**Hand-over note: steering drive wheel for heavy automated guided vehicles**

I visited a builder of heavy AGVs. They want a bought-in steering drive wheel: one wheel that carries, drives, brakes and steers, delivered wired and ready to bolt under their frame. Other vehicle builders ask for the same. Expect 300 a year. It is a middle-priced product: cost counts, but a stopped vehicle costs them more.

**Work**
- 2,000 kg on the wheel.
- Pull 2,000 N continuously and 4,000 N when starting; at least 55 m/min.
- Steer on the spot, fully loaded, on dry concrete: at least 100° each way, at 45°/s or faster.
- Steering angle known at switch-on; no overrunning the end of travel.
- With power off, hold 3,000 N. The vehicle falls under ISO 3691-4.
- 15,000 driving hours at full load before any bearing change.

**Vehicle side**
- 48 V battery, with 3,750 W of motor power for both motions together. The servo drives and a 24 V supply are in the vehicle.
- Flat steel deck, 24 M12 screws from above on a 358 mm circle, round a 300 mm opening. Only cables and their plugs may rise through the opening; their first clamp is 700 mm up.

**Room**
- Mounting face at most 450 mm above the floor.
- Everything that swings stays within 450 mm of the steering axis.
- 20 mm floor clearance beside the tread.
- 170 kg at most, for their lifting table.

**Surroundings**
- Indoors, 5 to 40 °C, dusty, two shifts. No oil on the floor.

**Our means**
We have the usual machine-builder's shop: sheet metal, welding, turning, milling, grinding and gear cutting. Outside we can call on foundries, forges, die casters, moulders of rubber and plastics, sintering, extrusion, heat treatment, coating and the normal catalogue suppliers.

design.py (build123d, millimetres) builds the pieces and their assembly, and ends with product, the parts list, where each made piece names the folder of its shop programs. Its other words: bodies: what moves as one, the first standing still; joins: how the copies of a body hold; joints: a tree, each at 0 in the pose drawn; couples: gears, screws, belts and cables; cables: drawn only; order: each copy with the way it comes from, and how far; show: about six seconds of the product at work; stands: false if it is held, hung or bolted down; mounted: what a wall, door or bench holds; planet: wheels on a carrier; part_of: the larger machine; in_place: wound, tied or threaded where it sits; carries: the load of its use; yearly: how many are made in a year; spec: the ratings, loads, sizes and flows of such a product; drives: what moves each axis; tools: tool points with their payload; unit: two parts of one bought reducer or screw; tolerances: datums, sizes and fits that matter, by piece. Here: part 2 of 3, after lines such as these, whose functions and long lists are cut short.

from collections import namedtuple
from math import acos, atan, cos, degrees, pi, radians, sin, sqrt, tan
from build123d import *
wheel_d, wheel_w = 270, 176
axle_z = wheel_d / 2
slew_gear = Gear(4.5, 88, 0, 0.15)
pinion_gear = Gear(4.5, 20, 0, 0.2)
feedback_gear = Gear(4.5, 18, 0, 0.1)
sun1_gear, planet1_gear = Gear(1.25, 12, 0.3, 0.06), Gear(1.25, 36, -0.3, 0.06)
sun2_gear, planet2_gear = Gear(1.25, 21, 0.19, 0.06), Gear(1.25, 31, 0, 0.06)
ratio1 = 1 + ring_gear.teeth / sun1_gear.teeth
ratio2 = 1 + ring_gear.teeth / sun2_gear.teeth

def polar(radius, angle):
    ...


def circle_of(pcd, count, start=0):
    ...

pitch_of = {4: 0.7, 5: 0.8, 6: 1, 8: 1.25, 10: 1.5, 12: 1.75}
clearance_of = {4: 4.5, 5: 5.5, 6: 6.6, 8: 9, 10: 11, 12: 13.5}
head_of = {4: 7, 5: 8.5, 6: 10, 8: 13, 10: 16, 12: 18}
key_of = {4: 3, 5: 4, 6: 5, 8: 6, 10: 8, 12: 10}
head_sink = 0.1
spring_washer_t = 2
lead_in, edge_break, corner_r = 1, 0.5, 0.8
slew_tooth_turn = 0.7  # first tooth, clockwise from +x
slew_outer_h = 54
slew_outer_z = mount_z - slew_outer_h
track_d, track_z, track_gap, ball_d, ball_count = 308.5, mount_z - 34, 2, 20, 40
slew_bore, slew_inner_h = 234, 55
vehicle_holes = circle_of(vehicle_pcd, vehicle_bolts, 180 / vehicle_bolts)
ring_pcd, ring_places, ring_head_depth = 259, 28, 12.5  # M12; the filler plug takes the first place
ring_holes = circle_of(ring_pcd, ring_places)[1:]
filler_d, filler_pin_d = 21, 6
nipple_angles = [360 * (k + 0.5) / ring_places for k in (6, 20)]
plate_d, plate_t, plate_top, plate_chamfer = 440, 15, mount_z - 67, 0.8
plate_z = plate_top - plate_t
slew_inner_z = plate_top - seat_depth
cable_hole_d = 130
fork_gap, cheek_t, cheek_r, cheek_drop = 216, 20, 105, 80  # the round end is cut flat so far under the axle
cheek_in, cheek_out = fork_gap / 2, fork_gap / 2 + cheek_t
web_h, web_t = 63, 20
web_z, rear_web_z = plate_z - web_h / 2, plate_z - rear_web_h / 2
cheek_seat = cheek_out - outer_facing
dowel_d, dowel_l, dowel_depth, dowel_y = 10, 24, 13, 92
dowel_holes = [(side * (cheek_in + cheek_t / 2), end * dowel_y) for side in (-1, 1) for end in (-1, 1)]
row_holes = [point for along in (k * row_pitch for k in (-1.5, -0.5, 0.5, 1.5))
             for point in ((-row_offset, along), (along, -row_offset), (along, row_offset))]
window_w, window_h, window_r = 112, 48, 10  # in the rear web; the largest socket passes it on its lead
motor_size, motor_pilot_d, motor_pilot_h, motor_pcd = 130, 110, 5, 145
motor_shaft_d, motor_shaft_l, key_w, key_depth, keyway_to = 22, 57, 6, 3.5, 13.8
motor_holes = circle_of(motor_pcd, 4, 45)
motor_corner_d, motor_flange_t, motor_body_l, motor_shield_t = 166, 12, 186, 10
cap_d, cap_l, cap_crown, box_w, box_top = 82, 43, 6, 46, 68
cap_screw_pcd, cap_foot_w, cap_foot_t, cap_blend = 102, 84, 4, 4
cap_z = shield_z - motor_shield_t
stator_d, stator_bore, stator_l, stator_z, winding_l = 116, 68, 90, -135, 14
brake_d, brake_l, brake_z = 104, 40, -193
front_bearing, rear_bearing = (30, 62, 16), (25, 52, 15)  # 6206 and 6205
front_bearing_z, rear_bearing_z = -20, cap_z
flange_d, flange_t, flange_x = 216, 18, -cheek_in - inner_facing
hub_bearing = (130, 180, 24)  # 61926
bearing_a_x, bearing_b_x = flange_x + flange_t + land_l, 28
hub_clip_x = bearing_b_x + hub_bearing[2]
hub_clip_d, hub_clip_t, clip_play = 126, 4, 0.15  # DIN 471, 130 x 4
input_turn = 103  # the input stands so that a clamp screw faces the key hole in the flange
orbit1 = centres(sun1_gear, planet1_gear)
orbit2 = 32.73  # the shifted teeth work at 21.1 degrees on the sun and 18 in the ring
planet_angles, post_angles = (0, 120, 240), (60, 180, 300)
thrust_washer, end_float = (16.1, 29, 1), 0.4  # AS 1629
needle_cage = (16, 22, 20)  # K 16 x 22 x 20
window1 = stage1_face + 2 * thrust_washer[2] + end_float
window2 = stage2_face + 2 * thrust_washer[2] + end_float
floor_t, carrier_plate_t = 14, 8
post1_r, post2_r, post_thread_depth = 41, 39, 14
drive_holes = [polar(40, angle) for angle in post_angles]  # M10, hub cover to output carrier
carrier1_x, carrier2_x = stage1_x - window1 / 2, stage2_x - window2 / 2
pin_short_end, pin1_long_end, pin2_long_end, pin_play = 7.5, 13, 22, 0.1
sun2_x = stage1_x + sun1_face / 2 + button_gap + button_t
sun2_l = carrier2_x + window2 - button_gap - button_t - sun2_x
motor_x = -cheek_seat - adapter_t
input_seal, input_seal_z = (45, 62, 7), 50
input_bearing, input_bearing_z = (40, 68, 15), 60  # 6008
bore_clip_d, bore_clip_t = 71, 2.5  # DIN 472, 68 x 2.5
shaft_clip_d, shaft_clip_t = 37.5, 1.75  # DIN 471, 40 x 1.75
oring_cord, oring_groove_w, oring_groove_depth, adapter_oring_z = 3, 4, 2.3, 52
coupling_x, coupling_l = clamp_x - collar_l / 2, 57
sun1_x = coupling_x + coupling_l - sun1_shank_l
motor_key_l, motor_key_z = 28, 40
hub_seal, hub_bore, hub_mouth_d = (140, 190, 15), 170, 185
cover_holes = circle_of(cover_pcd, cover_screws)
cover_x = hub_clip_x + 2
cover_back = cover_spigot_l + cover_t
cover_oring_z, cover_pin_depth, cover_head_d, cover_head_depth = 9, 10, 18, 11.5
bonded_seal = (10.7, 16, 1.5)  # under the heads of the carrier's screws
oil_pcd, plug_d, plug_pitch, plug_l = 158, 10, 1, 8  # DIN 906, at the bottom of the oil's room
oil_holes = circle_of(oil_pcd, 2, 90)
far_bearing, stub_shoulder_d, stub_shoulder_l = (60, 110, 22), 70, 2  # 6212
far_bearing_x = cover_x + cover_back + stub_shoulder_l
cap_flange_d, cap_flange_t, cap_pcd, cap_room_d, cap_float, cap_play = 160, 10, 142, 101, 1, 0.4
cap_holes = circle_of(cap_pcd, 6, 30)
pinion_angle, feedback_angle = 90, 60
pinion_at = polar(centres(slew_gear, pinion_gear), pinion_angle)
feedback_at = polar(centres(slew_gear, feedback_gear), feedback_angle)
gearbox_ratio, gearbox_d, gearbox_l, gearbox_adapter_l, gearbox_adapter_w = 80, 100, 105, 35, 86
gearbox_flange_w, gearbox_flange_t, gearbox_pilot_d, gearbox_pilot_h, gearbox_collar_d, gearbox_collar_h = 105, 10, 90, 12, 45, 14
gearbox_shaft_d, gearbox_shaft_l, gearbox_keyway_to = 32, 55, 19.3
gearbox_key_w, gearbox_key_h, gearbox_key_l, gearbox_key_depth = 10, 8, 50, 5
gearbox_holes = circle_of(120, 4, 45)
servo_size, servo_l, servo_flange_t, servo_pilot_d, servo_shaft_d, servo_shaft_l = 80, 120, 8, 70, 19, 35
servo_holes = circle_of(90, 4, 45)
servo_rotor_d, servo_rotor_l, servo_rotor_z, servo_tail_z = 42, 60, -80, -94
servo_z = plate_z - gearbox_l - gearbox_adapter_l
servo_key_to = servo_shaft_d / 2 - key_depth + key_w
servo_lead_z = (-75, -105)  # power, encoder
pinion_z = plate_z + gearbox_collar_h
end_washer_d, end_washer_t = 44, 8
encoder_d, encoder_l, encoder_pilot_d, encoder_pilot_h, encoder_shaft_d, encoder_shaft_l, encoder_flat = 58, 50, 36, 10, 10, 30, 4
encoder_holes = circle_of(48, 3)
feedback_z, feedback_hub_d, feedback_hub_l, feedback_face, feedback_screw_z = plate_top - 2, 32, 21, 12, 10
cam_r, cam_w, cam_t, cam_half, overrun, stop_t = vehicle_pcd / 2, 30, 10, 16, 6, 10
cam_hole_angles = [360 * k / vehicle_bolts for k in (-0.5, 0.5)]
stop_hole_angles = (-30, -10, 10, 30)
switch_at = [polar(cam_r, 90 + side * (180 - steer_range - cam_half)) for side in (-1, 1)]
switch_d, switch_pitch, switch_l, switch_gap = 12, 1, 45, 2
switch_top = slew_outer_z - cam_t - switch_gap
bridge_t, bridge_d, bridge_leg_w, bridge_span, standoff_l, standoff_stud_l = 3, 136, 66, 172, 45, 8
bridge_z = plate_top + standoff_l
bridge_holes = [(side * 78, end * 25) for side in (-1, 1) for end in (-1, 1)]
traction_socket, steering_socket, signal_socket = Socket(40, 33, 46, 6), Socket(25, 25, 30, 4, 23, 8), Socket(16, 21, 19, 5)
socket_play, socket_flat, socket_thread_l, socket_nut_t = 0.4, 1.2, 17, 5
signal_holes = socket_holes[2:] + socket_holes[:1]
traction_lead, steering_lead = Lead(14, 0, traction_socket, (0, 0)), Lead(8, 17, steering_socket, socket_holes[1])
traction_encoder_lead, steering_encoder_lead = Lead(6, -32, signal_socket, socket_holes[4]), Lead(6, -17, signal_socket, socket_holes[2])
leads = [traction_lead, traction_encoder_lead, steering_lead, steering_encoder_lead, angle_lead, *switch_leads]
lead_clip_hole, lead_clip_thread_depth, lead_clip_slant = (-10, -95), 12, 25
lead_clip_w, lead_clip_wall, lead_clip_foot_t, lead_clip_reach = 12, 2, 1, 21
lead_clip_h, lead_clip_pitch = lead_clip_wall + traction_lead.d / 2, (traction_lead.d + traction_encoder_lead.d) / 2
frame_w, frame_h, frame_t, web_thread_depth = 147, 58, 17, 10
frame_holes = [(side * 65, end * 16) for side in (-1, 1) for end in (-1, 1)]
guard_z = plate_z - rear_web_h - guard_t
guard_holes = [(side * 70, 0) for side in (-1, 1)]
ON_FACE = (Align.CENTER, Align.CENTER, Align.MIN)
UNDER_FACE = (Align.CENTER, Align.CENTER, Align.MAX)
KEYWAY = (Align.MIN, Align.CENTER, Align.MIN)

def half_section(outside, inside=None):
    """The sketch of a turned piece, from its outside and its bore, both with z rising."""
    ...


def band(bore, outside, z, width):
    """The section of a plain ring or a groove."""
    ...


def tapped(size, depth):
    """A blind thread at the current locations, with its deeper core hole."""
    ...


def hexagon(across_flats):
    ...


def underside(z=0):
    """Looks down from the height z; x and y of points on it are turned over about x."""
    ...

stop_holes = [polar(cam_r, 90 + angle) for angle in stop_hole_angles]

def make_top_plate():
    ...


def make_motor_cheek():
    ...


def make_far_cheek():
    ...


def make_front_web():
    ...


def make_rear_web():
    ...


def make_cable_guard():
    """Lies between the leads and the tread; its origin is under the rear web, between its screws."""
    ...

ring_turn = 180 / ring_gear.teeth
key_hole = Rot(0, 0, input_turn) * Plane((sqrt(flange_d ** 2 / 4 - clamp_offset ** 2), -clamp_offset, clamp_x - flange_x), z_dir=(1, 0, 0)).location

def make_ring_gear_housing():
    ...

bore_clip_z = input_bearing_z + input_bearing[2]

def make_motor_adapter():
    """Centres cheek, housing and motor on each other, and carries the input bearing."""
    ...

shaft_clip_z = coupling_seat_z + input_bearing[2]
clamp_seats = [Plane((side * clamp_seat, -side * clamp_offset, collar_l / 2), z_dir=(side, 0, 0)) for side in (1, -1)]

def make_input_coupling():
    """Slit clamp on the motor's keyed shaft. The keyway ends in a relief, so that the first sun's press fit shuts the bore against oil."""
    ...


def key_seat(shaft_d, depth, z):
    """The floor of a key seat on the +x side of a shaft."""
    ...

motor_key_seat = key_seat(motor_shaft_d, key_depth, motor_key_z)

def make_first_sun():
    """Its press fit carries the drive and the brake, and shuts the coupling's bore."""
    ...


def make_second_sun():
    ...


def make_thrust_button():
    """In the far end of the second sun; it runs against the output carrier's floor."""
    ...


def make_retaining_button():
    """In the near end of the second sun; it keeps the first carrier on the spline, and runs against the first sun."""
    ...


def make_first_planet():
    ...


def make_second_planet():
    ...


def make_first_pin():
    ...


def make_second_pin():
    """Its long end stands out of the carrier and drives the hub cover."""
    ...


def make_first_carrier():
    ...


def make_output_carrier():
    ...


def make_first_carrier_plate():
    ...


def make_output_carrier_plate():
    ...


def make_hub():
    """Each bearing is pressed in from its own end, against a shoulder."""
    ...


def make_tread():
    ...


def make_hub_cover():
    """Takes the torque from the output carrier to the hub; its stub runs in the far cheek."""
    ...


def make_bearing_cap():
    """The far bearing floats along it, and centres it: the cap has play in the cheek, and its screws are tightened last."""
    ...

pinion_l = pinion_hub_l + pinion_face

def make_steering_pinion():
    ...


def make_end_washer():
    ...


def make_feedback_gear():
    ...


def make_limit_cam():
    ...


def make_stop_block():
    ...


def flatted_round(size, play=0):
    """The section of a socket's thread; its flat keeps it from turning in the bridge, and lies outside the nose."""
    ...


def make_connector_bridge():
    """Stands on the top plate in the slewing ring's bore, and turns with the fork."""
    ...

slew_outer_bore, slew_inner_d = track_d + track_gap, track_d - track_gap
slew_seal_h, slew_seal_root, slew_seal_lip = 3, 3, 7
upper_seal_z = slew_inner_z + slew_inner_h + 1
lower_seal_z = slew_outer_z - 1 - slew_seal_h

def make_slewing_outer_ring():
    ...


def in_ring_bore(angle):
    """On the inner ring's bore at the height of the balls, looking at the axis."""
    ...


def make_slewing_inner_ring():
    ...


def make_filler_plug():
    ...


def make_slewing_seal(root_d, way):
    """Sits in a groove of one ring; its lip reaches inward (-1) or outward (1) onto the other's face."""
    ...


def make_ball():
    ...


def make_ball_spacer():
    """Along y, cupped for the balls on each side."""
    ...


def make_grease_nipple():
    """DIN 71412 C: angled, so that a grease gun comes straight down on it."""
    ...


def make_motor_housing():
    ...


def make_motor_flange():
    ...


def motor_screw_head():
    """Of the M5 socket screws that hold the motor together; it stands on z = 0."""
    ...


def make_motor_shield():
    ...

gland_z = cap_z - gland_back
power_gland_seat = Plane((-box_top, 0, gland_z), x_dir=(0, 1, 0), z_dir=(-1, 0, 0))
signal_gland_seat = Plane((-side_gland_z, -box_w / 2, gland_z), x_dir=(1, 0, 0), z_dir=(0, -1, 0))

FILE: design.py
def make_motor_cap():
    """Covers the encoder; the terminal box on it points up, which is -x of the motor."""
    head = motor_screw_head()
    with BuildPart() as cap:
        with BuildSketch(Plane.XY.offset(cap_z)) as outline:
            Circle(cap_d / 2)
            Rectangle(box_top, box_w, align=(Align.MAX, Align.CENTER))
            fillet(outline.vertices().group_by(Axis.X)[1], cap_blend)
            fillet(outline.vertices().group_by(Axis.X)[0], 2)
        extrude(amount=-cap_l)
        fillet(cap.faces().sort_by(Axis.Z)[0].edges(), 1.5)
        with BuildSketch(Plane.XZ):
            with Locations((0, cap_z - cap_l)):
                Ellipse(cap_d / 2 - 2, cap_crown)
            split(bisect_by=Plane.YZ)
        revolve(axis=Axis.Z)
        with BuildSketch(Plane.XY.offset(cap_z)):
            RectangleRounded(cap_foot_w, cap_foot_w, 6)
            RectangleRounded(motor_size / 2, box_w + 2 * cap_foot_t, 2, align=(Align.MAX, Align.CENTER))
        extrude(amount=-cap_foot_t)
        with BuildSketch(Plane.XY.offset(cap_z)):
            Circle(cap_d / 2 - 3)
            Rectangle(box_top - 5, box_w - 8, align=(Align.MAX, Align.CENTER))
        extrude(amount=3 - cap_l, mode=Mode.SUBTRACT)
        with Locations(underside(cap_z - cap_foot_t)):
            with Locations(circle_of(cap_screw_pcd, 4, 45)):
                add(head)
        with Locations(power_gland_seat):
            Hole(25 / 2, 6)
        with Locations(signal_gland_seat):
            Hole(12 / 2, 5)
    return cap.part


def make_motor_stator():
    """Twelve teeth, with the windings' heads at both ends."""
    with BuildPart() as stator:
        with BuildSketch(Plane.XY.offset(stator_z)):
            Circle(stator_d / 2)
            Circle(stator_bore / 2, mode=Mode.SUBTRACT)
            with PolarLocations(stator_bore / 2, 12):
                Rectangle(8, 3, mode=Mode.SUBTRACT)
        extrude(amount=stator_l)
        for z in (stator_z - winding_l, stator_z + stator_l):
            revolve(half_section(*([(d, z, 4), (d, z + winding_l, 4)] for d in (stator_d - 8, stator_bore + 10))), Axis.Z)
    return stator.part


motor_encoder_l, motor_encoder_shaft_d = 28, 9
encoder_board_d, encoder_board_z, code_disc_z = 43, cap_z - 21, cap_z - 17


def make_motor_rotor():
    shaft_d, neck_z = motor_shaft_d - 0.02, motor_pilot_h + 2
    outside = [(motor_encoder_shaft_d, code_disc_z), (motor_encoder_shaft_d, cap_z), (rear_bearing[0], cap_z), (rear_bearing[0], brake_z),
               (front_bearing[0], brake_z), (front_bearing[0], stator_z), (stator_bore - 1.4, stator_z), (stator_bore - 1.4, stator_z + stator_l),
               (36, stator_z + stator_l), (36, front_bearing_z), (front_bearing[0], front_bearing_z), (front_bearing[0], neck_z),
               (shaft_d, neck_z), (shaft_d, motor_shaft_l, lead_in)]
    with BuildPart() as rotor:
        revolve(half_section(outside), Axis.Z)
        with BuildSketch(motor_key_seat):
            SlotOverall(motor_key_l, key_w)
        extrude(amount=key_w, mode=Mode.SUBTRACT)
    return rotor.part


brake_disc_d, brake_disc_t, brake_disc_z = 86, 5, brake_z + 5


def make_motor_brake():
    """Magnet body, armature and pressure plate of the spring-applied brake."""
    with BuildPart() as brake:
        revolve(band(54, brake_d, brake_z, brake_l), Axis.Z)
        revolve(band(0, brake_disc_d + 2, brake_disc_z - 0.2, brake_disc_t + 0.4), Axis.Z, mode=Mode.SUBTRACT)
    return brake.part


def make_brake_disc():
    with BuildPart() as disc:
        revolve(band(front_bearing[0], brake_disc_d, brake_disc_z, brake_disc_t), Axis.Z)
        revolve(band(front_bearing[0], 42, brake_disc_z, 18), Axis.Z)
    return disc.part


def make_motor_encoder():
    with BuildPart() as encoder:
        revolve(half_section([(48, cap_z - motor_encoder_l, 1), (48, cap_z - 4), (64, cap_z - 4), (64, cap_z)]), Axis.Z)
        with Locations((0, 0, cap_z)):
            Hole(46 / 2, 1)
            Hole(encoder_board_d / 2, cap_z - encoder_board_z)
            Hole(encoder_board_d / 2 - 2, motor_encoder_l - 1.5)
    return encoder.part


def make_encoder_board():
    """The reading head faces the code disc; line driver and lead socket are on its back."""
    with BuildPart() as board:
        Cylinder(encoder_board_d / 2, 1.6, align=ON_FACE)
        with Locations((14, 0, 1.6)):
            Box(7, 7, 1.2, align=ON_FACE)
        Box(8, 8, 1.2, align=UNDER_FACE)
        with Locations((-12, 0)):
            Box(5, 14, 4, align=UNDER_FACE)
    return board.part


def make_code_disc():
    with BuildPart() as disc:
        revolve(band(motor_encoder_shaft_d, encoder_board_d - 6, code_disc_z, 1), Axis.Z)
        revolve(band(motor_encoder_shaft_d, 16, code_disc_z, 8), Axis.Z)
    return disc.part


def make_gland(thread_d, across_flats, height, cable_d):
    body_d = across_flats - 2
    with BuildPart() as gland:
        revolve(half_section([(thread_d, -5), (thread_d, 0), (body_d, 0), (body_d, height)]), Axis.Z)
        fillet(gland.faces().sort_by(Axis.Z)[-1].edges(), 0.45 * (body_d - cable_d))
        extrude(hexagon(across_flats), 0.16 * height)
        extrude(Plane.XY.offset(0.3 * height) * hexagon(across_flats), 0.42 * height)
        Hole(cable_d / 2 + 0.1)
    return gland.part


# ================================================================ bought: steering gearbox, servo, encoder and switches
gearbox_room_d, gearbox_split_z = 86, -70
gearbox_top = gearbox_collar_h + gearbox_shaft_l
gearbox_key_seat = key_seat(gearbox_shaft_d, gearbox_key_depth, gearbox_collar_h + gearbox_shaft_l / 2)
gearbox_foot = -gearbox_l - gearbox_adapter_l


def make_gearbox_case():
    outside = [(gearbox_d, -gearbox_l, 1), (gearbox_d, 0), (gearbox_pilot_d - 0.04, 0), (gearbox_pilot_d - 0.04, gearbox_pilot_h, edge_break)]
    room = [(servo_pilot_d, gearbox_foot), (servo_pilot_d, gearbox_foot + 4), (50, gearbox_foot + 4), (50, -gearbox_l + 5), (gearbox_room_d, -gearbox_l + 5),
            (gearbox_room_d, -35), (gearbox_collar_d + 0.1, -35), (gearbox_collar_d + 0.1, gearbox_pilot_h)]
    with BuildPart() as case:
        revolve(half_section(outside), Axis.Z)
        with BuildSketch(Plane.XY.offset(-gearbox_l)):
            RectangleRounded(gearbox_adapter_w, gearbox_adapter_w, 20)
        extrude(amount=-gearbox_adapter_l)
        with BuildSketch():
            RectangleRounded(gearbox_flange_w, gearbox_flange_w, 10)
        extrude(amount=-gearbox_flange_t)
        revolve(half_section(room), Axis.Z, mode=Mode.SUBTRACT)
        with Locations(gearbox_holes):
            Hole(clearance_of[8] / 2, gearbox_flange_t)
        with Locations(underside(gearbox_foot)):
            with Locations(servo_holes):
                tapped(6, 14)
    return case.part


def make_gearbox_output():
    shaft_d = gearbox_shaft_d + 0.015  # k6
    outside = [(gearbox_room_d - 2, gearbox_split_z), (gearbox_room_d - 2, -35.1), (gearbox_collar_d, -35.1), (gearbox_collar_d, gearbox_collar_h),
               (shaft_d, gearbox_collar_h), (shaft_d, gearbox_top, lead_in)]
    with BuildPart() as output:
        revolve(half_section(outside), Axis.Z)
        with BuildSketch(gearbox_key_seat):
            SlotOverall(gearbox_key_l, gearbox_key_w)
        extrude(amount=gearbox_key_w, mode=Mode.SUBTRACT)
        with Locations((0, 0, gearbox_top)):
            tapped(10, 22)
    return output.part


def make_gearbox_input():
    """Its hub is keyed to the servo's shaft."""
    outside = [(40, gearbox_foot + 8), (40, -gearbox_l - 8), (49.9, -gearbox_l - 8), (49.9, -gearbox_l + 5.1),
               (80, -gearbox_l + 5.1), (80, gearbox_split_z - 0.1)]
    with BuildPart() as hub:
        revolve(half_section(outside), Axis.Z)
        revolve(band(0, servo_shaft_d, gearbox_foot, servo_shaft_l + 1), Axis.Z, mode=Mode.SUBTRACT)
        with Locations((0, 0, gearbox_foot)):
            Box(servo_key_to + 0.3, key_w, servo_shaft_l + 1, align=KEYWAY, mode=Mode.SUBTRACT)
    return hub.part


def make_servo_case():
    with BuildPart() as case:
        with BuildSketch():
            RectangleRounded(servo_size, servo_size, 8)
        extrude(amount=-servo_l)
        with BuildSketch(Plane.XY.offset(-servo_flange_t)):
            with Locations(servo_holes):
                Circle(6.5)
            with PolarLocations(55, 4, 45):
                Rectangle(20, 13)
        extrude(amount=-servo_l, mode=Mode.SUBTRACT)
        Cylinder(servo_pilot_d / 2 - 0.02, 3, align=ON_FACE)
        revolve(band(0, servo_shaft_d + 0.1, servo_tail_z - 1, servo_l), Axis.Z, mode=Mode.SUBTRACT)
        revolve(band(0, servo_rotor_d + 1, servo_rotor_z - 0.1, servo_rotor_l + 0.2), Axis.Z, mode=Mode.SUBTRACT)
        with Locations(servo_holes):
            Hole(clearance_of[6] / 2, servo_flange_t)
        with Locations([Plane((0, -servo_size / 2, z), z_dir=(0, -1, 0)) for z in servo_lead_z]):
            Cylinder(7, 8, align=ON_FACE)
    return case.part


def make_servo_rotor():
    with BuildPart() as rotor:
        revolve(half_section([(servo_shaft_d, servo_tail_z), (servo_shaft_d, servo_shaft_l, lead_in)]), Axis.Z)
        revolve(band(0, servo_rotor_d, servo_rotor_z, servo_rotor_l), Axis.Z)
        with BuildSketch(key_seat(servo_shaft_d, key_depth, servo_shaft_l - 15)):
            SlotOverall(22, key_w - 0.02)
        extrude(amount=key_w)
    return rotor.part


def make_encoder_case():
    outside = [(10, -encoder_l - 8), (10, -encoder_l), (encoder_d, -encoder_l, 2), (encoder_d, 0, edge_break),
               (encoder_pilot_d - 0.04, 0), (encoder_pilot_d - 0.04, encoder_pilot_h, edge_break)]
    with BuildPart() as case:
        revolve(half_section(outside), Axis.Z)
        revolve(band(0, encoder_shaft_d + 0.06, -20, 20 + encoder_pilot_h), Axis.Z, mode=Mode.SUBTRACT)
        revolve(band(0, 30.2, -23.1, 3.2), Axis.Z, mode=Mode.SUBTRACT)
        with Locations(encoder_holes):
            tapped(4, 8)
    return case.part


def make_encoder_shaft():
    """With its code disc."""
    with BuildPart() as shaft:
        revolve(half_section([(30, -23), (30, -20), (encoder_shaft_d - 0.02, -20), (encoder_shaft_d - 0.02, encoder_shaft_l, edge_break)]), Axis.Z)
        with Locations((0, encoder_flat, encoder_shaft_l)):
            Box(encoder_shaft_d, encoder_shaft_d, 15, align=(Align.CENTER, Align.MIN, Align.MAX), mode=Mode.SUBTRACT)
    return shaft.part


def make_limit_switch():
    with BuildPart() as switch:
        revolve(half_section([(7, -switch_l), (7, 5 - switch_l), (switch_d, 5 - switch_l), (switch_d, 0, edge_break)]), Axis.Z)
    return switch.part


def make_socket(size):
    """A keyed socket that is fitted from behind its panel; its flange bears on z = 0, and its lead leaves below, through a clamp."""
    thread_d, length, _, pins, nose_d, nose_l = size
    outside = [(0.65 * thread_d, -length), (thread_d - 3, 8 - length), (thread_d - 3, -3), (thread_d + 6, -3, edge_break), (thread_d + 6, 0)]
    thread = flatted_round(size)
    with BuildPart() as socket:
        revolve(half_section(outside), Axis.Z)
        extrude(thread, socket_thread_l - nose_l, dir=(0, 0, 1))
        if nose_l:
            revolve(band(0, nose_d, socket_thread_l - nose_l, nose_l), Axis.Z)
        revolve(band(0.55 * thread_d, 0.75 * thread_d, socket_thread_l - 10, 10), Axis.Z, mode=Mode.SUBTRACT)
        with Locations((0.27 * thread_d, 0, socket_thread_l)):
            Box(0.1 * thread_d, 0.1 * thread_d, 10, align=UNDER_FACE, mode=Mode.SUBTRACT)
        with Locations([(x, y, socket_thread_l) for x, y in circle_of(0.32 * thread_d, pins, 180 / pins)]):
            Hole(0.045 * thread_d, 8)
    return socket.part


def make_entry_frame():
    """Its two halves close round the finished leads, and its slit inserts grip them; drawn as one"""
    with BuildPart() as frame:
        with BuildSketch():
            RectangleRounded(frame_w, frame_h, 4)
        extrude(amount=frame_t)
        with Locations((0, 0, frame_t)):
            Box(window_w, window_h - 8, 2, align=UNDER_FACE, mode=Mode.SUBTRACT)
            with Locations(frame_holes):
                Hole(clearance_of[5] / 2)
        for lead in leads:
            with Locations((-lead.x, 0, frame_t)):  # it faces the rear
                Hole(lead.d / 2)
    return frame.part


def round_both_leads(wall):
    """The outline so far outside the two traction leads, which lie side by side in their clip."""
    thick_r, thin_r = traction_lead.d / 2 + wall, traction_encoder_lead.d / 2 + wall
    angle = degrees(acos((thick_r - thin_r) / lead_clip_pitch))
    with BuildSketch(Plane.XZ) as outline:
        with BuildLine():
            thick = CenterArc((lead_clip_reach, lead_clip_h), thick_r, angle, 360 - 2 * angle)
            thin = CenterArc((lead_clip_reach + lead_clip_pitch, lead_clip_h), thin_r, -angle, 2 * angle)
            Line(thick @ 1, thin @ 0)
            Line(thin @ 1, thick @ 0)
        make_face()
    return outline.sketch


def make_lead_clip():
    """Its foot lies on z = 0, round its screw; band and lining are drawn as one"""
    with BuildPart() as clip:
        with BuildSketch():
            Circle(lead_clip_w / 2)
            Rectangle(lead_clip_reach, lead_clip_w, align=(Align.MIN, Align.CENTER))
            Circle(clearance_of[5] / 2, mode=Mode.SUBTRACT)
        extrude(amount=lead_clip_foot_t)
        extrude(round_both_leads(lead_clip_wall), lead_clip_w / 2, both=True)
        extrude(round_both_leads(0), lead_clip_w / 2, both=True, mode=Mode.SUBTRACT)
    return clip.part


def make_standoff():
    with BuildPart() as standoff:
        extrude(hexagon(8), standoff_l)
        revolve(half_section([(5, -standoff_stud_l, edge_break), (5, 0)]), Axis.Z)
        with Locations((0, 0, standoff_l)):
            tapped(5, 10)
    return standoff.part


def make_grommet():
    bore, lip = cable_hole_d - 6, cable_hole_d + 12
    with BuildPart() as grommet:
        revolve(half_section([(lip, -3, 1), (lip, 0), (cable_hole_d, 0), (cable_hole_d, plate_t), (lip, plate_t), (lip, plate_t + 3, 1)],
                             [(bore, -3, 2), (bore, plate_t + 3, 2)]), Axis.Z)
    return grommet.part


# ================================================================ bought: bearings, seals and fasteners
def bearing_sizes(bore, outside):
    """Ring thickness, ball diameter and the circle of the balls."""
    section = (outside - bore) / 2
    return 0.29 * section, 0.58 * section, (bore + outside) / 2


def ball_track(bore, outside, width, turns):
    """The balls are drawn as part of the ring that turns, without their cage; the other ring has the groove"""
    _, ball, pcd = bearing_sizes(bore, outside)
    with Locations((0, 0, width / 2)):
        if turns:
            with PolarLocations(pcd / 2, int(pi * pcd / ball / 1.7)):
                Sphere(ball / 2)
        else:
            Torus(pcd / 2, ball / 2 + 0.03, mode=Mode.SUBTRACT)


def make_inner_ring(bore, outside, width, turns=True):
    wall = bearing_sizes(bore, outside)[0]
    with BuildPart() as ring:
        revolve(half_section([(bore + 2 * wall, 0), (bore + 2 * wall, width)], [(bore, 0, edge_break), (bore, width, edge_break)]), Axis.Z)
        ball_track(bore, outside, width, turns)
    return ring.part


def make_outer_ring(bore, outside, width, turns=False, sealed=True):
    """The bearings that run in the reducer's oil are open."""
    wall = bearing_sizes(bore, outside)[0]
    with BuildPart() as ring:
        revolve(half_section([(outside, 0, edge_break), (outside, width, edge_break)], [(outside - 2 * wall, 0), (outside - 2 * wall, width)]), Axis.Z)
        for z in (0.6, width - 1.4) * sealed:
            revolve(band(bore + 2 * wall + 0.1, outside - wall, z, 0.8), Axis.Z)
        ball_track(bore, outside, width, turns)
    return ring.part


def make_ring(bore, outside, width):
    with BuildPart() as ring:
        revolve(band(bore, outside, 0, width), Axis.Z)
    return ring.part


def make_needle_cage():
    """Cage and needles as one sleeve"""
    return make_ring(needle_cage[0] + 0.04, needle_cage[1], needle_cage[2] - 0.4)


def make_lip_seal(shaft, outside, width):
    """Its back is on z = 0; the lip is drawn 0.2 into the shaft."""
    with BuildPart() as seal:
        revolve(half_section([(outside, 0, edge_break), (outside, width, edge_break), (outside - 4, width), (outside - 4, 2),
                              (shaft + 5, 2), (shaft + 4, width - 1), (shaft + 1, width - 1)],
                             [(shaft + 1.5, 0), (shaft + 1.5, width - 4), (shaft - 0.4, width - 2.2)]), Axis.Z)
    return seal.part


def make_o_ring(bore):
    with BuildPart() as ring:
        Torus((bore + oring_cord) / 2, oring_cord / 2)
    return ring.part


def make_circlip(groove_d, width, thickness):
    """Its width runs outward from a shaft's groove, and inward (negative) from a bore's."""
    eyes = [polar(groove_d / 2 + 0.62 * width, way * degrees(2.6 * abs(width) / groove_d)) for way in (-1, 1)]
    with BuildPart() as clip:
        with BuildSketch():
            Circle(groove_d / 2 + max(width, 0))
            Circle(groove_d / 2 + min(width, 0), mode=Mode.SUBTRACT)
            with Locations(eyes):
                Circle(0.6 * abs(width))
                Circle(0.24 * abs(width), mode=Mode.SUBTRACT)
            Rectangle(groove_d, 1.2 * abs(width), align=(Align.MIN, Align.CENTER), mode=Mode.SUBTRACT)
        extrude(amount=thickness)
    return clip.part


def make_key(length, width, height):
    """DIN 6885 A."""
    with BuildPart() as key:
        with BuildSketch():
            SlotOverall(length - 0.1, width - 0.02)
        extrude(amount=height)
    return key.part


def make_screw(outside, key, top, depth):
    with BuildPart() as screw:
        revolve(half_section(outside), Axis.Z)
        extrude(Plane.XY.offset(top) * hexagon(key), -depth, mode=Mode.SUBTRACT)
    return screw.part


def make_cap_screw(d, length):
    return make_screw([(d, -length, 0.5), (d, 0), (head_of[d], 0), (head_of[d], d, 0.09 * d)], key_of[d], d, 0.55 * d)


def make_countersunk_screw(d, length):
    return make_screw([(d, -length, 0.6), (d, -0.62 * d), (2.24 * d, 0)], {6: 4, 8: 5, 10: 6, 12: 8}[d], 0, 0.44 * d)


def make_button_screw(d, length):
    head = [(1.9 * d, 0), (1.9 * d, 0.08 * d), (1.7 * d, 0.22 * d), (0.8 * d, 0.55 * d)]
    return make_screw([(d, -length, 0.5), (d, 0)] + head, {4: 2.5, 5: 3}[d], 0.55 * d, 0.33 * d)


def make_set_screw(d, length):
    return make_screw([(d, -length, 0.6), (d, 0)], d / 2, 0, 0.39 * length)


def make_taper_plug():
    """Its 1 : 16 thread is drawn parallel"""
    return make_screw([(plug_d, -plug_l, 0.6), (plug_d, 0)], 5, 0, 4)


def make_spring_washer():
    """DIN 7980 for M8, pressed flat."""
    with BuildPart() as washer:
        revolve(band(8.1, 12.7, 0, spring_washer_t), Axis.Z, 354)
    return washer.part


def make_nut(d, across_flats, height):
    with BuildPart() as nut:
        extrude(hexagon(across_flats), height)
        Hole(d / 2)
    return nut.part


def make_socket_nut(size):
    return make_nut(size.thread_d, size.nut_flats, socket_nut_t)


def make_pin(d, length):
    with BuildPart() as pin:
        revolve(half_section([(d, 0, d / 10), (d, length, d / 10)]), Axis.Z)
    return pin.part


# ================================================================ places
OVER = Rot(180, 0, 0)


def on_axle(x, turn=0):
    """A piece's z runs along the wheel's axis toward +x; its x points down."""
    return Location((x, 0, axle_z), (0, 90, 0)) * Rot(0, 0, turn)


def meshing(gear, mate, bearing, mate_turn):
    """The turn of a gear that stands at the angle `bearing` from its mate, so that a gap meets the mate's tooth."""
    return bearing + 180 - 180 / gear.teeth + (bearing - mate_turn) * mate.teeth / gear.teeth


carrier_turn = input_turn / ratio1
wheel_turn = ring_turn + (carrier_turn - ring_turn) / ratio2
motor_place, rotor_place = on_axle(motor_x), on_axle(motor_x, input_turn)
coupling_place, sun1_place = on_axle(coupling_x, input_turn), on_axle(sun1_x, input_turn)
carrier1_place, carrier2_place = on_axle(carrier1_x, carrier_turn), on_axle(carrier2_x, wheel_turn)
cover_place = on_axle(cover_x, wheel_turn)
pin1_places = [carrier1_place * Pos(*polar(orbit1, angle)) for angle in planet_angles]
pin2_places = [carrier2_place * Pos(*polar(orbit2, angle)) for angle in planet_angles]
planet_z = thrust_washer[2] + end_float / 2
planet1_turns = [meshing(planet1_gear, sun1_gear, angle, input_turn - carrier_turn) for angle in planet_angles]
planet2_turns = [meshing(planet2_gear, sun2_gear, angle, carrier_turn - wheel_turn) for angle in planet_angles]
pinion_turn = Rot(0, 0, meshing(pinion_gear, slew_gear, pinion_angle, -slew_tooth_turn))
feedback_turn = Rot(0, 0, meshing(feedback_gear, slew_gear, feedback_angle, -slew_tooth_turn))
gearbox_place, encoder_place = Pos(*pinion_at, plate_z), Pos(*feedback_at, plate_z)
feedback_place = Pos(*feedback_at, feedback_z) * feedback_turn
inner_ring_place = Pos(0, 0, slew_inner_z)
housing_place = on_axle(flange_x)
rear_web_place = Location((0, cheek_r - web_t, rear_web_z), (90, 180, 0))
frame_place, guard_place = rear_web_place * Pos(0, 0, web_t), Pos(0, cheek_r - web_t / 2, guard_z)
lead_clip_place = on_axle(-cheek_out) * OVER * Pos(*lead_clip_hole) * Rot(0, 0, -90 - lead_clip_slant)
cam_place, stop_place = Location((0, 0, slew_outer_z), (0, 0, 270)) * OVER, Location((0, 0, plate_top), (0, 0, 90))
# Seats of the M8 screws that have a spring washer: housing, motor, hub cover, bearing cap, steering gearbox.
housing_seats = [on_axle(-cheek_out) * Pos(*hole) * OVER for hole in row_holes]
motor_seats = [on_axle(motor_x - motor_flange_t) * Pos(*hole) * OVER for hole in motor_holes]
cover_seats = [cover_place * Pos(*hole, cover_back) for hole in cover_holes]
cap_seats = [on_axle(cheek_seat + cap_flange_t) * Pos(*hole) for hole in cap_holes]
gearbox_seats = [gearbox_place * Pos(*hole, -gearbox_flange_t) * OVER for hole in gearbox_holes]
ON_WASHER = Pos(0, 0, spring_washer_t)
carrier_seats = [cover_place * Pos(*hole, cover_back - cover_head_depth) for hole in drive_holes]

if __name__ == "__main__":
    ball, spacer, nipple = make_ball(), make_ball_spacer(), make_grease_nipple()
    planet1, planet2, pin1, pin2 = make_first_planet(), make_second_planet(), make_first_pin(), make_second_pin()
    cage, washer, spring_washer, screw_seal = make_needle_cage(), make_ring(*thrust_washer), make_spring_washer(), make_ring(*bonded_seal)
    hub_inner, hub_outer = make_inner_ring(*hub_bearing, turns=False), make_outer_ring(*hub_bearing, turns=True, sealed=False)
    dowel, plug, switch = make_pin(dowel_d, dowel_l), make_taper_plug(), make_limit_switch()
    m4x20, m5x25, m6x20, m8x25, m8x35, m10x25, m12x55 = (make_cap_screw(*size) for size in ((4, 20), (5, 25), (6, 20), (8, 25), (8, 35), (10, 25), (12, 55)))
    flat_m6, flat_m8, flat_m10, flat_m12 = (make_countersunk_screw(*size) for size in ((6, 20), (8, 20), (10, 25), (12, 25)))
    button_m5, standoff = make_button_screw(5, 10), make_standoff()
    small_socket, small_nut, switch_nut = make_socket(signal_socket), make_socket_nut(signal_socket), make_nut(switch_d, 18, 6)

    assembly = Compound(children=[
        Pos(0, 0, slew_outer_z) * make_slewing_outer_ring(),  # Slewing outer ring-1
        inner_ring_place * make_slewing_inner_ring(),  # Slewing inner ring-1
        *[Pos(*point, track_z) * ball for point in circle_of(track_d, ball_count)],  # Slewing ball
        *[Rot(0, 0, 360 * (k + 0.5) / ball_count) * Pos(track_d / 2, 0, track_z) * spacer for k in range(ball_count)],  # Ball spacer
        inner_ring_place * make_filler_plug(),  # Filler plug-1
        inner_ring_place * Pos(ring_pcd / 2, 0, slew_inner_h - 40) * make_pin(filler_pin_d, 40),  # Filler pin-1
        Pos(0, 0, upper_seal_z) * make_slewing_seal(slew_outer_bore, -1),  # Upper slewing seal-1
        Pos(0, 0, lower_seal_z + slew_seal_h) * OVER * make_slewing_seal(slew_inner_d, 1),  # Lower slewing seal-1
        *[inner_ring_place * in_ring_bore(angle).location * nipple for angle in nipple_angles],  # Grease nipple
        *[inner_ring_place * Pos(*hole, slew_inner_h - ring_head_depth) * m12x55 for hole in ring_holes],  # Ring screw
        cam_place * make_limit_cam(),  # Limit cam-1
        *[cam_place * Pos(*polar(cam_r, angle), cam_t - head_sink) * flat_m12 for angle in cam_hole_angles],  # Cam screw

        Pos(0, 0, plate_z) * make_top_plate(),  # Top plate-1
        on_axle(-cheek_in) * OVER * make_motor_cheek(),  # Motor cheek-1
        on_axle(cheek_in) * make_far_cheek(),  # Far cheek-1
        Location((0, web_t - cheek_r, web_z), (90, 0, 0)) * make_front_web(),  # Front web-1
        rear_web_place * make_rear_web(),  # Rear web-1
        *[Pos(*hole, plate_z - dowel_l / 2) * dowel for hole in dowel_holes],  # Dowel
        Pos(0, 0, plate_z) * make_grommet(),  # Grommet-1
        frame_place * make_entry_frame(),  # Entry frame-1
        *[frame_place * Pos(*hole, frame_t) * m5x25 for hole in frame_holes],  # Frame screw
        guard_place * make_cable_guard(),  # Cable guard-1
        *[guard_place * Pos(*hole) * OVER * button_m5 for hole in guard_holes],  # Guard screw
        lead_clip_place * make_lead_clip(),  # Lead clip-1
        lead_clip_place * Pos(0, 0, lead_clip_foot_t) * button_m5,  # Clip screw, thread lock-1
        *[Pos(*hole, plate_top) * standoff for hole in bridge_holes],  # Standoff
        Pos(0, 0, bridge_z) * make_connector_bridge(),  # Connector bridge-1
        *[Pos(*hole, bridge_z + bridge_t) * button_m5 for hole in bridge_holes],  # Bridge screw
        Pos(*traction_lead.hole, bridge_z) * make_socket(traction_socket),  # Traction socket-1
        Pos(*traction_lead.hole, bridge_z + bridge_t) * make_socket_nut(traction_socket),  # Traction socket nut-1
        Pos(*steering_lead.hole, bridge_z) * make_socket(steering_socket),  # Steering socket-1
        Pos(*steering_lead.hole, bridge_z + bridge_t) * make_socket_nut(steering_socket),  # Steering socket nut-1
        *[Pos(*hole, bridge_z) * small_socket for hole in signal_holes],  # Signal socket
        *[Pos(*hole, bridge_z + bridge_t) * small_nut for hole in signal_holes],  # Signal socket nut
        stop_place * make_stop_block(),  # Stop block-1
        *[stop_place * Pos(*polar(cam_r, angle), stop_t - head_sink) * flat_m8 for angle in stop_hole_angles],  # Stop screw
        *[Pos(*point, switch_top) * switch for point in switch_at],  # Limit switch
        *[Pos(*point, plate_z - 6) * switch_nut for point in switch_at],  # Switch nut

        housing_place * make_ring_gear_housing(),  # Ring gear housing-1
        *[seat * ON_WASHER * m8x35 for seat in housing_seats],  # Housing screw
        housing_place * key_hole * Pos(0, 0, -1) * plug,  # Key hole plug-1
        *[on_axle(x) * hub_inner for x in (bearing_a_x, bearing_b_x)],  # Hub bearing inner ring
        *[on_axle(x) * hub_outer for x in (bearing_a_x, bearing_b_x)],  # Hub bearing outer ring
        on_axle(hub_clip_x) * make_circlip(hub_clip_d, 9, hub_clip_t),  # Housing circlip-1
        on_axle(-wheel_w / 2) * make_lip_seal(*hub_seal),  # Hub seal-1
        on_axle(-wheel_w / 2, wheel_turn) * make_hub(),  # Hub-1
        on_axle(-wheel_w / 2) * make_tread(),  # Tread-1
        cover_place * make_hub_cover(),  # Hub cover-1
        cover_place * Pos(0, 0, cover_oring_z + oring_groove_w / 2) * make_o_ring(180),  # Cover O-ring-1
        *[seat * ON_WASHER * m8x25 for seat in cover_seats],  # Cover screw
        *[cover_place * Pos(*hole, cover_back) * plug for hole in oil_holes],  # Oil plug
        on_axle(far_bearing_x) * make_inner_ring(*far_bearing),  # Far bearing inner ring-1
        on_axle(far_bearing_x) * make_outer_ring(*far_bearing),  # Far bearing outer ring-1
        on_axle(far_bearing_x) * make_bearing_cap(),  # Bearing cap-1
        *[seat * ON_WASHER * m8x25 for seat in cap_seats],  # Cap screw

        carrier2_place * make_output_carrier(),  # Output carrier-1
        carrier2_place * OVER * make_output_carrier_plate(),  # Output carrier plate-1
        *[carrier2_place * OVER * Pos(*polar(post2_r, angle), carrier_plate_t - head_sink) * flat_m8 for angle in post_angles],  # Output plate screw
        *[seat * screw_seal for seat in carrier_seats],  # Bonded seal
        *[seat * Pos(0, 0, bonded_seal[2]) * m10x25 for seat in carrier_seats],  # Carrier screw
        *[place * pin2 for place in pin2_places],  # Second pin
        *[place * Location((0, 0, planet_z), (0, 0, turn)) * planet2 for place, turn in zip(pin2_places, planet2_turns)],  # Second planet
        *[place * Pos(0, 0, planet_z + 0.2 + k * needle_cage[2]) * cage for place in pin2_places for k in (0, 1)],  # Second needle cage
        *[place * Pos(0, 0, z) * washer for place in pin2_places for z in (pin_play, window2 - thrust_washer[2])],  # Second thrust washer
        on_axle(sun2_x, carrier_turn) * make_second_sun(),  # Second sun-1
        on_axle(sun2_x) * OVER * make_retaining_button(),  # Retaining button-1
        on_axle(sun2_x + sun2_l) * make_thrust_button(),  # Thrust button-1
        carrier1_place * make_first_carrier(),  # First carrier-1
        carrier1_place * OVER * make_first_carrier_plate(),  # First carrier plate-1
        *[carrier1_place * OVER * Pos(*polar(post1_r, angle), carrier_plate_t - head_sink) * flat_m6 for angle in post_angles],  # First plate screw
        *[place * pin1 for place in pin1_places],  # First pin
        *[place * Location((0, 0, planet_z), (0, 0, turn)) * planet1 for place, turn in zip(pin1_places, planet1_turns)],  # First planet
        *[place * Pos(0, 0, planet_z + 0.2) * cage for place in pin1_places],  # First needle cage
        *[place * Pos(0, 0, z) * washer for place in pin1_places for z in (pin_play, window1 - thrust_washer[2])],  # First thrust washer
        sun1_place * make_first_sun(),  # First sun-1
        coupling_place * make_input_coupling(),  # Input coupling-1
        *[coupling_place * seat.location * m6x20 for seat in clamp_seats],  # Clamp screw
        coupling_place * Pos(0, 0, shaft_clip_z) * make_circlip(shaft_clip_d, 4.4, shaft_clip_t),  # Coupling circlip-1
        motor_place * make_motor_adapter(),  # Motor adapter-1
        motor_place * Pos(0, 0, input_bearing_z) * make_inner_ring(*input_bearing),  # Input bearing inner ring-1
        motor_place * Pos(0, 0, input_bearing_z) * make_outer_ring(*input_bearing, sealed=False),  # Input bearing outer ring-1
        motor_place * Pos(0, 0, bore_clip_z) * make_circlip(bore_clip_d, -4.8, bore_clip_t),  # Adapter circlip-1
        motor_place * Pos(0, 0, input_seal_z) * make_lip_seal(*input_seal),  # Input seal-1
        motor_place * Pos(0, 0, adapter_oring_z + oring_groove_w / 2) * make_o_ring(109),  # Adapter O-ring-1

        motor_place * make_motor_flange(),  # Motor flange-1
        motor_place * make_motor_housing(),  # Motor housing-1
        motor_place * make_motor_shield(),  # Motor shield-1
        motor_place * make_motor_cap(),  # Motor cap-1
        motor_place * make_motor_stator(),  # Motor stator-1
        rotor_place * make_motor_rotor(),  # Motor rotor-1
        rotor_place * motor_key_seat.location * make_key(motor_key_l, key_w, key_w),  # Motor key-1
        motor_place * Pos(0, 0, front_bearing_z) * make_inner_ring(*front_bearing),  # Motor front inner ring-1
        motor_place * Pos(0, 0, front_bearing_z) * make_outer_ring(*front_bearing),  # Motor front outer ring-1
        motor_place * Pos(0, 0, rear_bearing_z) * make_inner_ring(*rear_bearing),  # Motor rear inner ring-1
        motor_place * Pos(0, 0, rear_bearing_z) * make_outer_ring(*rear_bearing),  # Motor rear outer ring-1
        motor_place * make_motor_brake(),  # Motor brake-1
        motor_place * make_brake_disc(),  # Brake disc-1
        motor_place * make_motor_encoder(),  # Motor encoder-1
        motor_place * Pos(0, 0, encoder_board_z) * make_encoder_board(),  # Motor encoder board-1
        motor_place * make_code_disc(),  # Motor code disc-1
        motor_place * power_gland_seat.location * make_gland(25, 33, 36, 14),  # Power gland-1
        motor_place * signal_gland_seat.location * make_gland(12, 14, 17, 6),  # Signal gland-1
        *[seat * ON_WASHER * m8x35 for seat in motor_seats],  # Motor screw
        *[seat * spring_washer for seat in housing_seats],  # Housing washer
        *[seat * spring_washer for seat in motor_seats],  # Motor washer
        *[seat * spring_washer for seat in cover_seats],  # Cover washer
        *[seat * spring_washer for seat in cap_seats],  # Cap washer

        gearbox_place * make_gearbox_case(),  # Gearbox case-1
        gearbox_place * pinion_turn * make_gearbox_output(),  # Gearbox output-1
        gearbox_place * make_gearbox_input(),  # Gearbox input-1
        *[seat * ON_WASHER * m8x25 for seat in gearbox_seats],  # Gearbox screw
        *[seat * spring_washer for seat in gearbox_seats],  # Gearbox washer
        Pos(*pinion_at, servo_z) * make_servo_case(),  # Steering motor case-1
        Pos(*pinion_at, servo_z) * make_servo_rotor(),  # Steering motor rotor-1
        *[Pos(*pinion_at, servo_z - servo_flange_t) * Pos(*hole) * OVER * m6x20 for hole in servo_holes],  # Steering motor screw
        gearbox_place * pinion_turn * gearbox_key_seat.location * make_key(gearbox_key_l, gearbox_key_w, gearbox_key_h),  # Pinion key-1
        Pos(*pinion_at, pinion_z) * pinion_turn * make_steering_pinion(),  # Steering pinion-1
        Pos(*pinion_at, pinion_z + pinion_l) * make_end_washer(),  # End washer-1
        Pos(*pinion_at, pinion_z + pinion_l + end_washer_t - head_sink) * flat_m10,  # Pinion screw-1
        encoder_place * make_encoder_case(),  # Angle encoder case-1
        encoder_place * feedback_turn * make_encoder_shaft(),  # Angle encoder shaft-1
        *[encoder_place * Pos(*hole, plate_t) * m4x20 for hole in encoder_holes],  # Encoder screw
        feedback_place * make_feedback_gear(),  # Feedback gear-1
        feedback_place * Location((0, feedback_hub_d / 2, feedback_screw_z), (-90, 0, 0)) * make_set_screw(5, feedback_hub_d / 2 - encoder_flat),  # Feedback set screw-1
    ])


# ================================================================ product
def copies(name, count=1, first=1):
    return [f"{name}-{k}" for k in range(first, first + count)]


def one_each(*names):
    return [f"{name}-1" for name in names]


def made(folder, material, finish):
    return {"folder": folder, "material": material, "finish": finish}


def bought(name, finish, grams=None, **more):
    return {"bought": name, "finish": finish, **({"grams": grams} if grams else {}), **more}


def thread(male, d, pitch, start, end):
    return {"male": male, "d": d, "pitch": pitch, "from": list(start), "to": list(end)}


def tapped_holes(d, holes, z_from, z_to):
    return [thread(False, d, pitch_of[d], (*hole, z_from), (*hole, z_to)) for hole in holes]


def socket_and_nut(name, size, sold_as, grams, nut_grams):
    d, pitch = size.thread_d, 1.5
    return {name: bought(f"keyed {sold_as}, with cable clamp, rear mounting, flatted thread M{d} x {pitch}", "chrome", grams,
                         threads=[thread(True, d, pitch, (0, 0, 0), (0, 0, socket_thread_l - size.nose_l))]),
            f"{name} nut": bought(f"lock nut M{d} x {pitch}", "chrome", nut_grams, threads=[thread(False, d, pitch, (0, 0, 0), (0, 0, socket_nut_t))])}


def put(names, way, travel):
    return {"put": [names] if isinstance(names, str) else names, "from": list(way), "travel": travel}


def hinge(name, on, moves, at, axis, **more):
    return {"name": name, "type": "hinge", "on": on, "moves": moves, "at": list(at), "axis": list(axis), **more}


def cable(lead, start_way, points):
    """From a device on the fork along the points (an axis is a clip), through the entry frame, and up in a quarter ellipse to its socket."""
    held = {k: point.direction for k, point in enumerate(points) if isinstance(point, Axis)}
    points = [point.position if k in held else Vector(point) for k, point in enumerate(points + [(lead.x, cheek_r + frame_t, rear_web_z)])]
    ways = [((b - a).normalized() + (c - b).normalized()).normalized() for a, b, c in zip(points, points[1:], points[2:])]
    through = [(points[k], held.get(k, way)) for k, way in enumerate([start_way, *ways, FRONT])]
    start, end = Vector(lead.x, cheek_r - 0.75 * web_t, rear_web_z), Vector(*lead.hole, bridge_z - lead.socket.length)
    across, along, up = Vector((end - start).X, 0, 0), Vector(0, (end - start).Y, 0), Vector(0, 0, (end - start).Z)
    for angle in (0, 30, 60, 90):
        c, s = polar(1, angle)
        through.append((start + along * s + across * s ** 2 + up * (1 - c), (along * c + across * 2 * s * c + up * s).normalized()))
    return {"d": lead.d, "finish": "black rubber", "through": [["fork", list(point), list(way)] for point, way in through]}


UP, DOWN, LEFT, RIGHT, FRONT, BACK = (0, 0, 1), (0, 0, -1), (-1, 0, 0), (1, 0, 0), (0, -1, 0), (0, 1, 0)
S355, C45, CRMO, CASE, BEARING_STEEL = "structural steel S355", "steel C45", "alloy steel 42CrMo4", "case-hardening steel 16MnCr5", "bearing steel 100Cr6"
SHEET = "steel DC01"
FORK_BLACK, MOTOR_BLACK, BLACKENED = "#26282a paint", "#17181b paint", "blackened steel"
SLEWING_RING = "four-point ball slewing bearing 403.5 x 234, 88 outer teeth of module 4.5, outer ring with 24 tapped through holes M12"
TRACTION_SERVO = "servo motor 130, 48 V 3 kW 72 A, 3000 rpm, 9.5 N m, with 24 V spring brake 16 N m and encoder"
STEERING_SERVO = "servo motor 80, 48 V 750 W 20 A, 3000 rpm, 2.39 N m, with encoder"
GEARBOX = "planetary gearbox 100, 80 to 1, 260 N m, 416 N m peak, shaft 32 on taper roller bearings, 9 kN radial"
ENCODER = "multi-turn absolute encoder 58, 24 V, CANopen"
gearing_efficiency, steering_efficiency = 0.93, 0.9
traction_torque = 9.5 * ratio1 * ratio2 * gearing_efficiency
steering_ratio = gearbox_ratio * slew_gear.teeth / pinion_gear.teeth
steering_torque = 2.39 * steering_ratio * steering_efficiency
motor_speed = 3000 * 360 / 60
gland_x = motor_x + gland_z
servo_face_y = pinion_at[1] - servo_size / 2 - 8
thick_in_clip, thin_in_clip = ((lead_clip_place * Pos(lead_clip_reach + x, 0, lead_clip_h)).y_axis for x in (0, lead_clip_pitch))
switch_loop = [(118, 137, 272), (98, 156, 266), (70, 166, 276), (49, 150, 286)]

slewing_parts = (one_each("Slewing outer ring", "Slewing inner ring", "Filler plug", "Filler pin", "Upper slewing seal", "Lower slewing seal")
                 + copies("Slewing ball", ball_count) + copies("Ball spacer", ball_count) + copies("Grease nipple", 2))
motor_turning = one_each("Motor rotor", "Motor key", "Motor front inner ring", "Motor rear inner ring", "Brake disc", "Motor code disc")
motor_standing = one_each("Motor flange", "Motor housing", "Motor shield", "Motor cap", "Motor stator", "Motor front outer ring",
                          "Motor rear outer ring", "Motor brake", "Motor encoder", "Motor encoder board", "Power gland", "Signal gland")
sockets = one_each("Traction socket", "Steering socket") + copies("Signal socket", 5)
socket_nuts = one_each("Traction socket nut", "Steering socket nut") + copies("Signal socket nut", 5)


def planet_steps(stage, cages):
    """Pins, washers, needles and planets go into the carrier's open side."""
    washers = copies(f"{stage} thrust washer", 6)
    needles = copies(f"{stage} needle cage", 3 * cages)
    return [put(copies(f"{stage} pin", 3), LEFT, 80), put(washers[1::2], LEFT, 60),
            *[put(needles[k::cages], LEFT, 60) for k in reversed(range(cages))],
            put(copies(f"{stage} planet", 3), LEFT, 60), put(washers[::2], LEFT, 20)]


product = {
    "name": "AGV steering drive wheel",
    "yearly": 300,
    "part_of": "automated guided vehicle",
    "stands": False,
    "mounted": ["Slewing outer ring-1"],
    "pieces": {
        "Top plate": made("top_plate", S355, FORK_BLACK),
        "Motor cheek": made("motor_cheek", S355, FORK_BLACK),
        "Far cheek": made("far_cheek", S355, FORK_BLACK),
        "Front web": made("front_web", S355, FORK_BLACK),
        "Rear web": made("rear_web", S355, FORK_BLACK),
        "Cable guard": made("cable_guard", SHEET, FORK_BLACK),
        "Ring gear housing": made("ring_gear_housing", CRMO, "steel"),
        "Motor adapter": made("motor_adapter", "aluminium 6061-T6", "black anodised aluminium"),
        "Input coupling": made("input_coupling", CRMO, "steel"),
        "First sun": made("first_sun", CASE, "steel"),
        "First planet": made("first_planet", CASE, "steel"),
        "First pin": made("first_pin", BEARING_STEEL, "steel"),
        "First carrier": made("first_carrier", CRMO, "steel"),
        "First carrier plate": made("first_carrier_plate", C45, "steel"),
        "Second sun": made("second_sun", CASE, "steel"),
        "Second planet": made("second_planet", CASE, "steel"),
        "Second pin": made("second_pin", BEARING_STEEL, "steel"),
        "Output carrier": made("output_carrier", CRMO, "steel"),
        "Output carrier plate": made("output_carrier_plate", C45, "steel"),
        "Thrust button": made("thrust_button", "phosphor bronze", "bronze"),
        "Retaining button": made("retaining_button", "phosphor bronze", "bronze"),
        "Hub": made("hub", "ductile iron", "cast iron"),
        "Tread": made("tread", "rubber PU", "#c81f27 rubber"),  # cast polyurethane of 93 Shore A
        "Hub cover": made("hub_cover", C45, BLACKENED),
        "Bearing cap": made("bearing_cap", C45, BLACKENED),
        "Steering pinion": made("steering_pinion", CRMO, "steel"),
        "End washer": made("end_washer", S355, BLACKENED),
        "Feedback gear": made("feedback_gear", "acetal (POM)", "white plastic"),
        "Limit cam": made("limit_cam", S355, BLACKENED),
        "Stop block": made("stop_block", S355, BLACKENED),
        "Connector bridge": made("connector_bridge", S355, FORK_BLACK),

        "Slewing outer ring": bought(SLEWING_RING, "steel", 16500, threads=tapped_holes(12, vehicle_holes, slew_outer_h, 0)),
        "Slewing inner ring": bought(SLEWING_RING, "steel", 10000),
        "Slewing ball": bought(SLEWING_RING, "steel", 33),
        "Ball spacer": bought(SLEWING_RING, "white plastic", 1.5, material="PA6"),
        "Filler plug": bought(SLEWING_RING, "steel", 75),
        "Filler pin": bought(SLEWING_RING, "steel", 9),
        "Upper slewing seal": bought(SLEWING_RING, "black rubber", 22, material="rubber NBR"),
        "Lower slewing seal": bought(SLEWING_RING, "black rubber", 22, material="rubber NBR"),
        "Grease nipple": bought(SLEWING_RING, "zinc steel", 9),

        "Motor flange": bought(TRACTION_SERVO, MOTOR_BLACK, 730, material="aluminium"),
        "Motor housing": bought(TRACTION_SERVO, MOTOR_BLACK, 2010, material="aluminium"),
        "Motor shield": bought(TRACTION_SERVO, MOTOR_BLACK, 540, material="aluminium"),
        "Motor cap": bought(TRACTION_SERVO, MOTOR_BLACK, 200, material="aluminium"),
        "Motor stator": bought(TRACTION_SERVO, "copper", 5000),
        "Motor rotor": bought(TRACTION_SERVO, "steel", 3200),
        "Motor key": bought(TRACTION_SERVO, "steel", 8),
        "Motor front inner ring": bought(TRACTION_SERVO, "steel", 95),
        "Motor front outer ring": bought(TRACTION_SERVO, "steel", 105),
        "Motor rear inner ring": bought(TRACTION_SERVO, "steel", 60),
        "Motor rear outer ring": bought(TRACTION_SERVO, "steel", 70),
        "Motor brake": bought(TRACTION_SERVO, "zinc steel", 1600),
        "Brake disc": bought(TRACTION_SERVO, "dark grey plastic", 140),
        "Motor encoder": bought(TRACTION_SERVO, "black plastic", 40),
        "Motor encoder board": bought(TRACTION_SERVO, "green plastic", 7),
        "Motor code disc": bought(TRACTION_SERVO, "steel", 15),
        "Power gland": bought(TRACTION_SERVO, "black plastic", 20, material="PA6"),
        "Signal gland": bought(TRACTION_SERVO, "chrome", 14, material="brass"),

        "Gearbox case": bought(GEARBOX, "aluminium", 4400, threads=tapped_holes(6, servo_holes, gearbox_foot, gearbox_foot + 14)),
        "Gearbox output": bought(GEARBOX, "steel", 2300, threads=tapped_holes(10, [(0, 0)], gearbox_top, gearbox_top - 22)),
        "Gearbox input": bought(GEARBOX, "steel", 1100),
        "Steering motor case": bought(STEERING_SERVO, MOTOR_BLACK, 2000),
        "Steering motor rotor": bought(STEERING_SERVO, "steel", 800),
        "Angle encoder case": bought(ENCODER, "aluminium", 270, threads=tapped_holes(4, encoder_holes, 0, -8)),
        "Angle encoder shaft": bought(ENCODER, "steel", 40),
        "Limit switch": bought("inductive proximity switch M12 x 1, 4 mm, flush, PNP, normally closed, 24 V", "chrome", 25,
                               threads=[thread(True, switch_d, switch_pitch, (0, 0, 0), (0, 0, 5 - switch_l))]),
        "Switch nut": bought("ISO4035 M12x1", "zinc steel"),
        **socket_and_nut("Traction socket", traction_socket, "M40 power socket, 3 phases and earth 75 A, 150 A for 10 s, 2 brake contacts", 240, 18),
        **socket_and_nut("Steering socket", steering_socket, "M23 power socket, 3 phases and earth 30 A, 60 A for 10 s", 55, 7),
        **socket_and_nut("Signal socket", signal_socket, "M12 signal socket, 5 poles and shield, 4 A", 25, 5),
        "Entry frame": bought("split cable entry frame 147 x 58 x 17, with strain relief inserts for 7 leads", "black plastic", 130, material="PA6"),
        "Lead clip": bought("rubber-lined P-clip 16, band 12, for M5", "zinc steel", 8),
        "Standoff": bought("hexagon standoff M5 x 45, male and female", "zinc steel", 19, threads=(
            [thread(True, 5, pitch_of[5], (0, 0, 0), (0, 0, -standoff_stud_l))] + tapped_holes(5, [(0, 0)], standoff_l, standoff_l - 10))),
        "Grommet": bought("open grommet 130 for a 15 mm wall", "black rubber", 45, material="rubber EPDM"),

        "Hub bearing inner ring": bought("ball bearing 61926 C3, 130 x 180 x 24", "steel", 650),
        "Hub bearing outer ring": bought("ball bearing 61926 C3, 130 x 180 x 24", "steel", 950),
        "Far bearing inner ring": bought("ball bearing 6212-2RS C3, 60 x 110 x 22", "steel", 380),
        "Far bearing outer ring": bought("ball bearing 6212-2RS C3, 60 x 110 x 22", "steel", 410),
        "Input bearing inner ring": bought("ball bearing 6008 C3, 40 x 68 x 15", "steel", 90),
        "Input bearing outer ring": bought("ball bearing 6008 C3, 40 x 68 x 15", "steel", 100),
        "First needle cage": bought("needle roller cage K16x22x20", "steel", 17),
        "Second needle cage": bought("needle roller cage K16x22x20", "steel", 17),
        "First thrust washer": bought("hardened thrust washer AS1629", "steel", 3.6),
        "Second thrust washer": bought("hardened thrust washer AS1629", "steel", 3.6),
        "Hub seal": bought("radial shaft seal 140 x 190 x 15", "black rubber", 220, material="rubber NBR"),
        "Input seal": bought("radial shaft seal 45 x 62 x 7, FKM", "black rubber", 15, material="rubber FKM"),
        "Bonded seal": bought("bonded sealing washer M10, 10.7 x 16 x 1.5", "zinc steel", 1.2),  # its NBR lip is not drawn
        **{name: bought("taper screw plug DIN 906 M10 x 1", "zinc steel", 3.5, threads=[thread(True, plug_d, plug_pitch, (0, 0, 0), (0, 0, -plug_l))])
           for name in ("Oil plug", "Key hole plug")},
        "Cover O-ring": bought("ORING 180x3", "black rubber", material="rubber NBR"),
        "Adapter O-ring": bought("ORING 109x3", "black rubber", material="rubber NBR"),
        "Housing circlip": bought("circlip DIN 471 130 x 4", BLACKENED, 100, material="spring steel"),
        "Coupling circlip": bought("circlip DIN 471 40 x 1.75", BLACKENED, 6, material="spring steel", flexible=True),
        "Adapter circlip": bought("circlip DIN 472 68 x 2.5", BLACKENED, 16, material="spring steel", flexible=True),
        "Pinion key": bought("parallel key DIN 6885 A 10 x 8 x 50", "steel", 30),
        **{name: bought("spring washer DIN 7980 M8", BLACKENED, 1.1) for name in ("Housing washer", "Motor washer", "Cover washer", "Cap washer", "Gearbox washer")},
        **{name: bought(size, BLACKENED) for name, size in {
            "Dowel": "ISO2338 10x24", "Ring screw": "ISO4762 M12x55", "Housing screw": "ISO4762 M8x35", "Motor screw": "ISO4762 M8x35",
            "Cover screw": "ISO4762 M8x25", "Cap screw": "ISO4762 M8x25", "Carrier screw": "ISO4762 M10x25", "Pinion screw": "ISO10642 M10x25",
            "Gearbox screw": "ISO4762 M8x25", "Clamp screw": "ISO4762 M6x20", "Steering motor screw": "ISO4762 M6x20",
            "Encoder screw": "ISO4762 M4x20", "Cam screw": "ISO10642 M12x25", "Stop screw": "ISO10642 M8x20",
            "Output plate screw": "ISO10642 M8x20", "First plate screw": "ISO10642 M6x20", "Bridge screw": "ISO7380 M5x10",
            "Guard screw": "ISO7380 M5x10", "Clip screw, thread lock": "ISO7380 M5x10", "Frame screw": "ISO4762 M5x25",
            "Feedback set screw": "ISO4026 M5x12"}.items()},
    },
    "bodies": {
        # The slewing ring's balls and spacers roll round at half speed, and the needles under the planets likewise; each stands with one race
        "vehicle": (one_each("Slewing outer ring", "Upper slewing seal", "Limit cam") + copies("Cam screw", len(cam_hole_angles))
                    + copies("Slewing ball", ball_count) + copies("Ball spacer", ball_count)),
        "fork": (one_each("Slewing inner ring", "Filler plug", "Filler pin", "Lower slewing seal", "Top plate", "Motor cheek", "Far cheek",
                          "Front web", "Rear web", "Grommet", "Entry frame", "Cable guard", "Connector bridge", "Stop block",
                          "Ring gear housing", "Key hole plug", "Housing circlip", "Far bearing outer ring", "Bearing cap", "Motor adapter",
                          "Input bearing outer ring", "Adapter circlip", "Input seal", "Adapter O-ring", "Gearbox case",
                          "Steering motor case", "Angle encoder case", "Lead clip", "Clip screw, thread lock") + motor_standing + sockets + socket_nuts
                 + [copy for name, count in {
                     "Grease nipple": 2, "Ring screw": len(ring_holes), "Dowel": 4, "Frame screw": 4, "Guard screw": 2, "Standoff": 4,
                     "Bridge screw": 4, "Stop screw": len(stop_holes), "Limit switch": 2, "Switch nut": 2, "Housing screw": len(row_holes),
                     "Housing washer": len(row_holes), "Hub bearing inner ring": 2, "Cap screw": 6, "Cap washer": 6, "Motor screw": 4,
                     "Motor washer": 4, "Gearbox screw": 4, "Gearbox washer": 4, "Steering motor screw": 4,
                     "Encoder screw": 3}.items() for copy in copies(name, count)]),
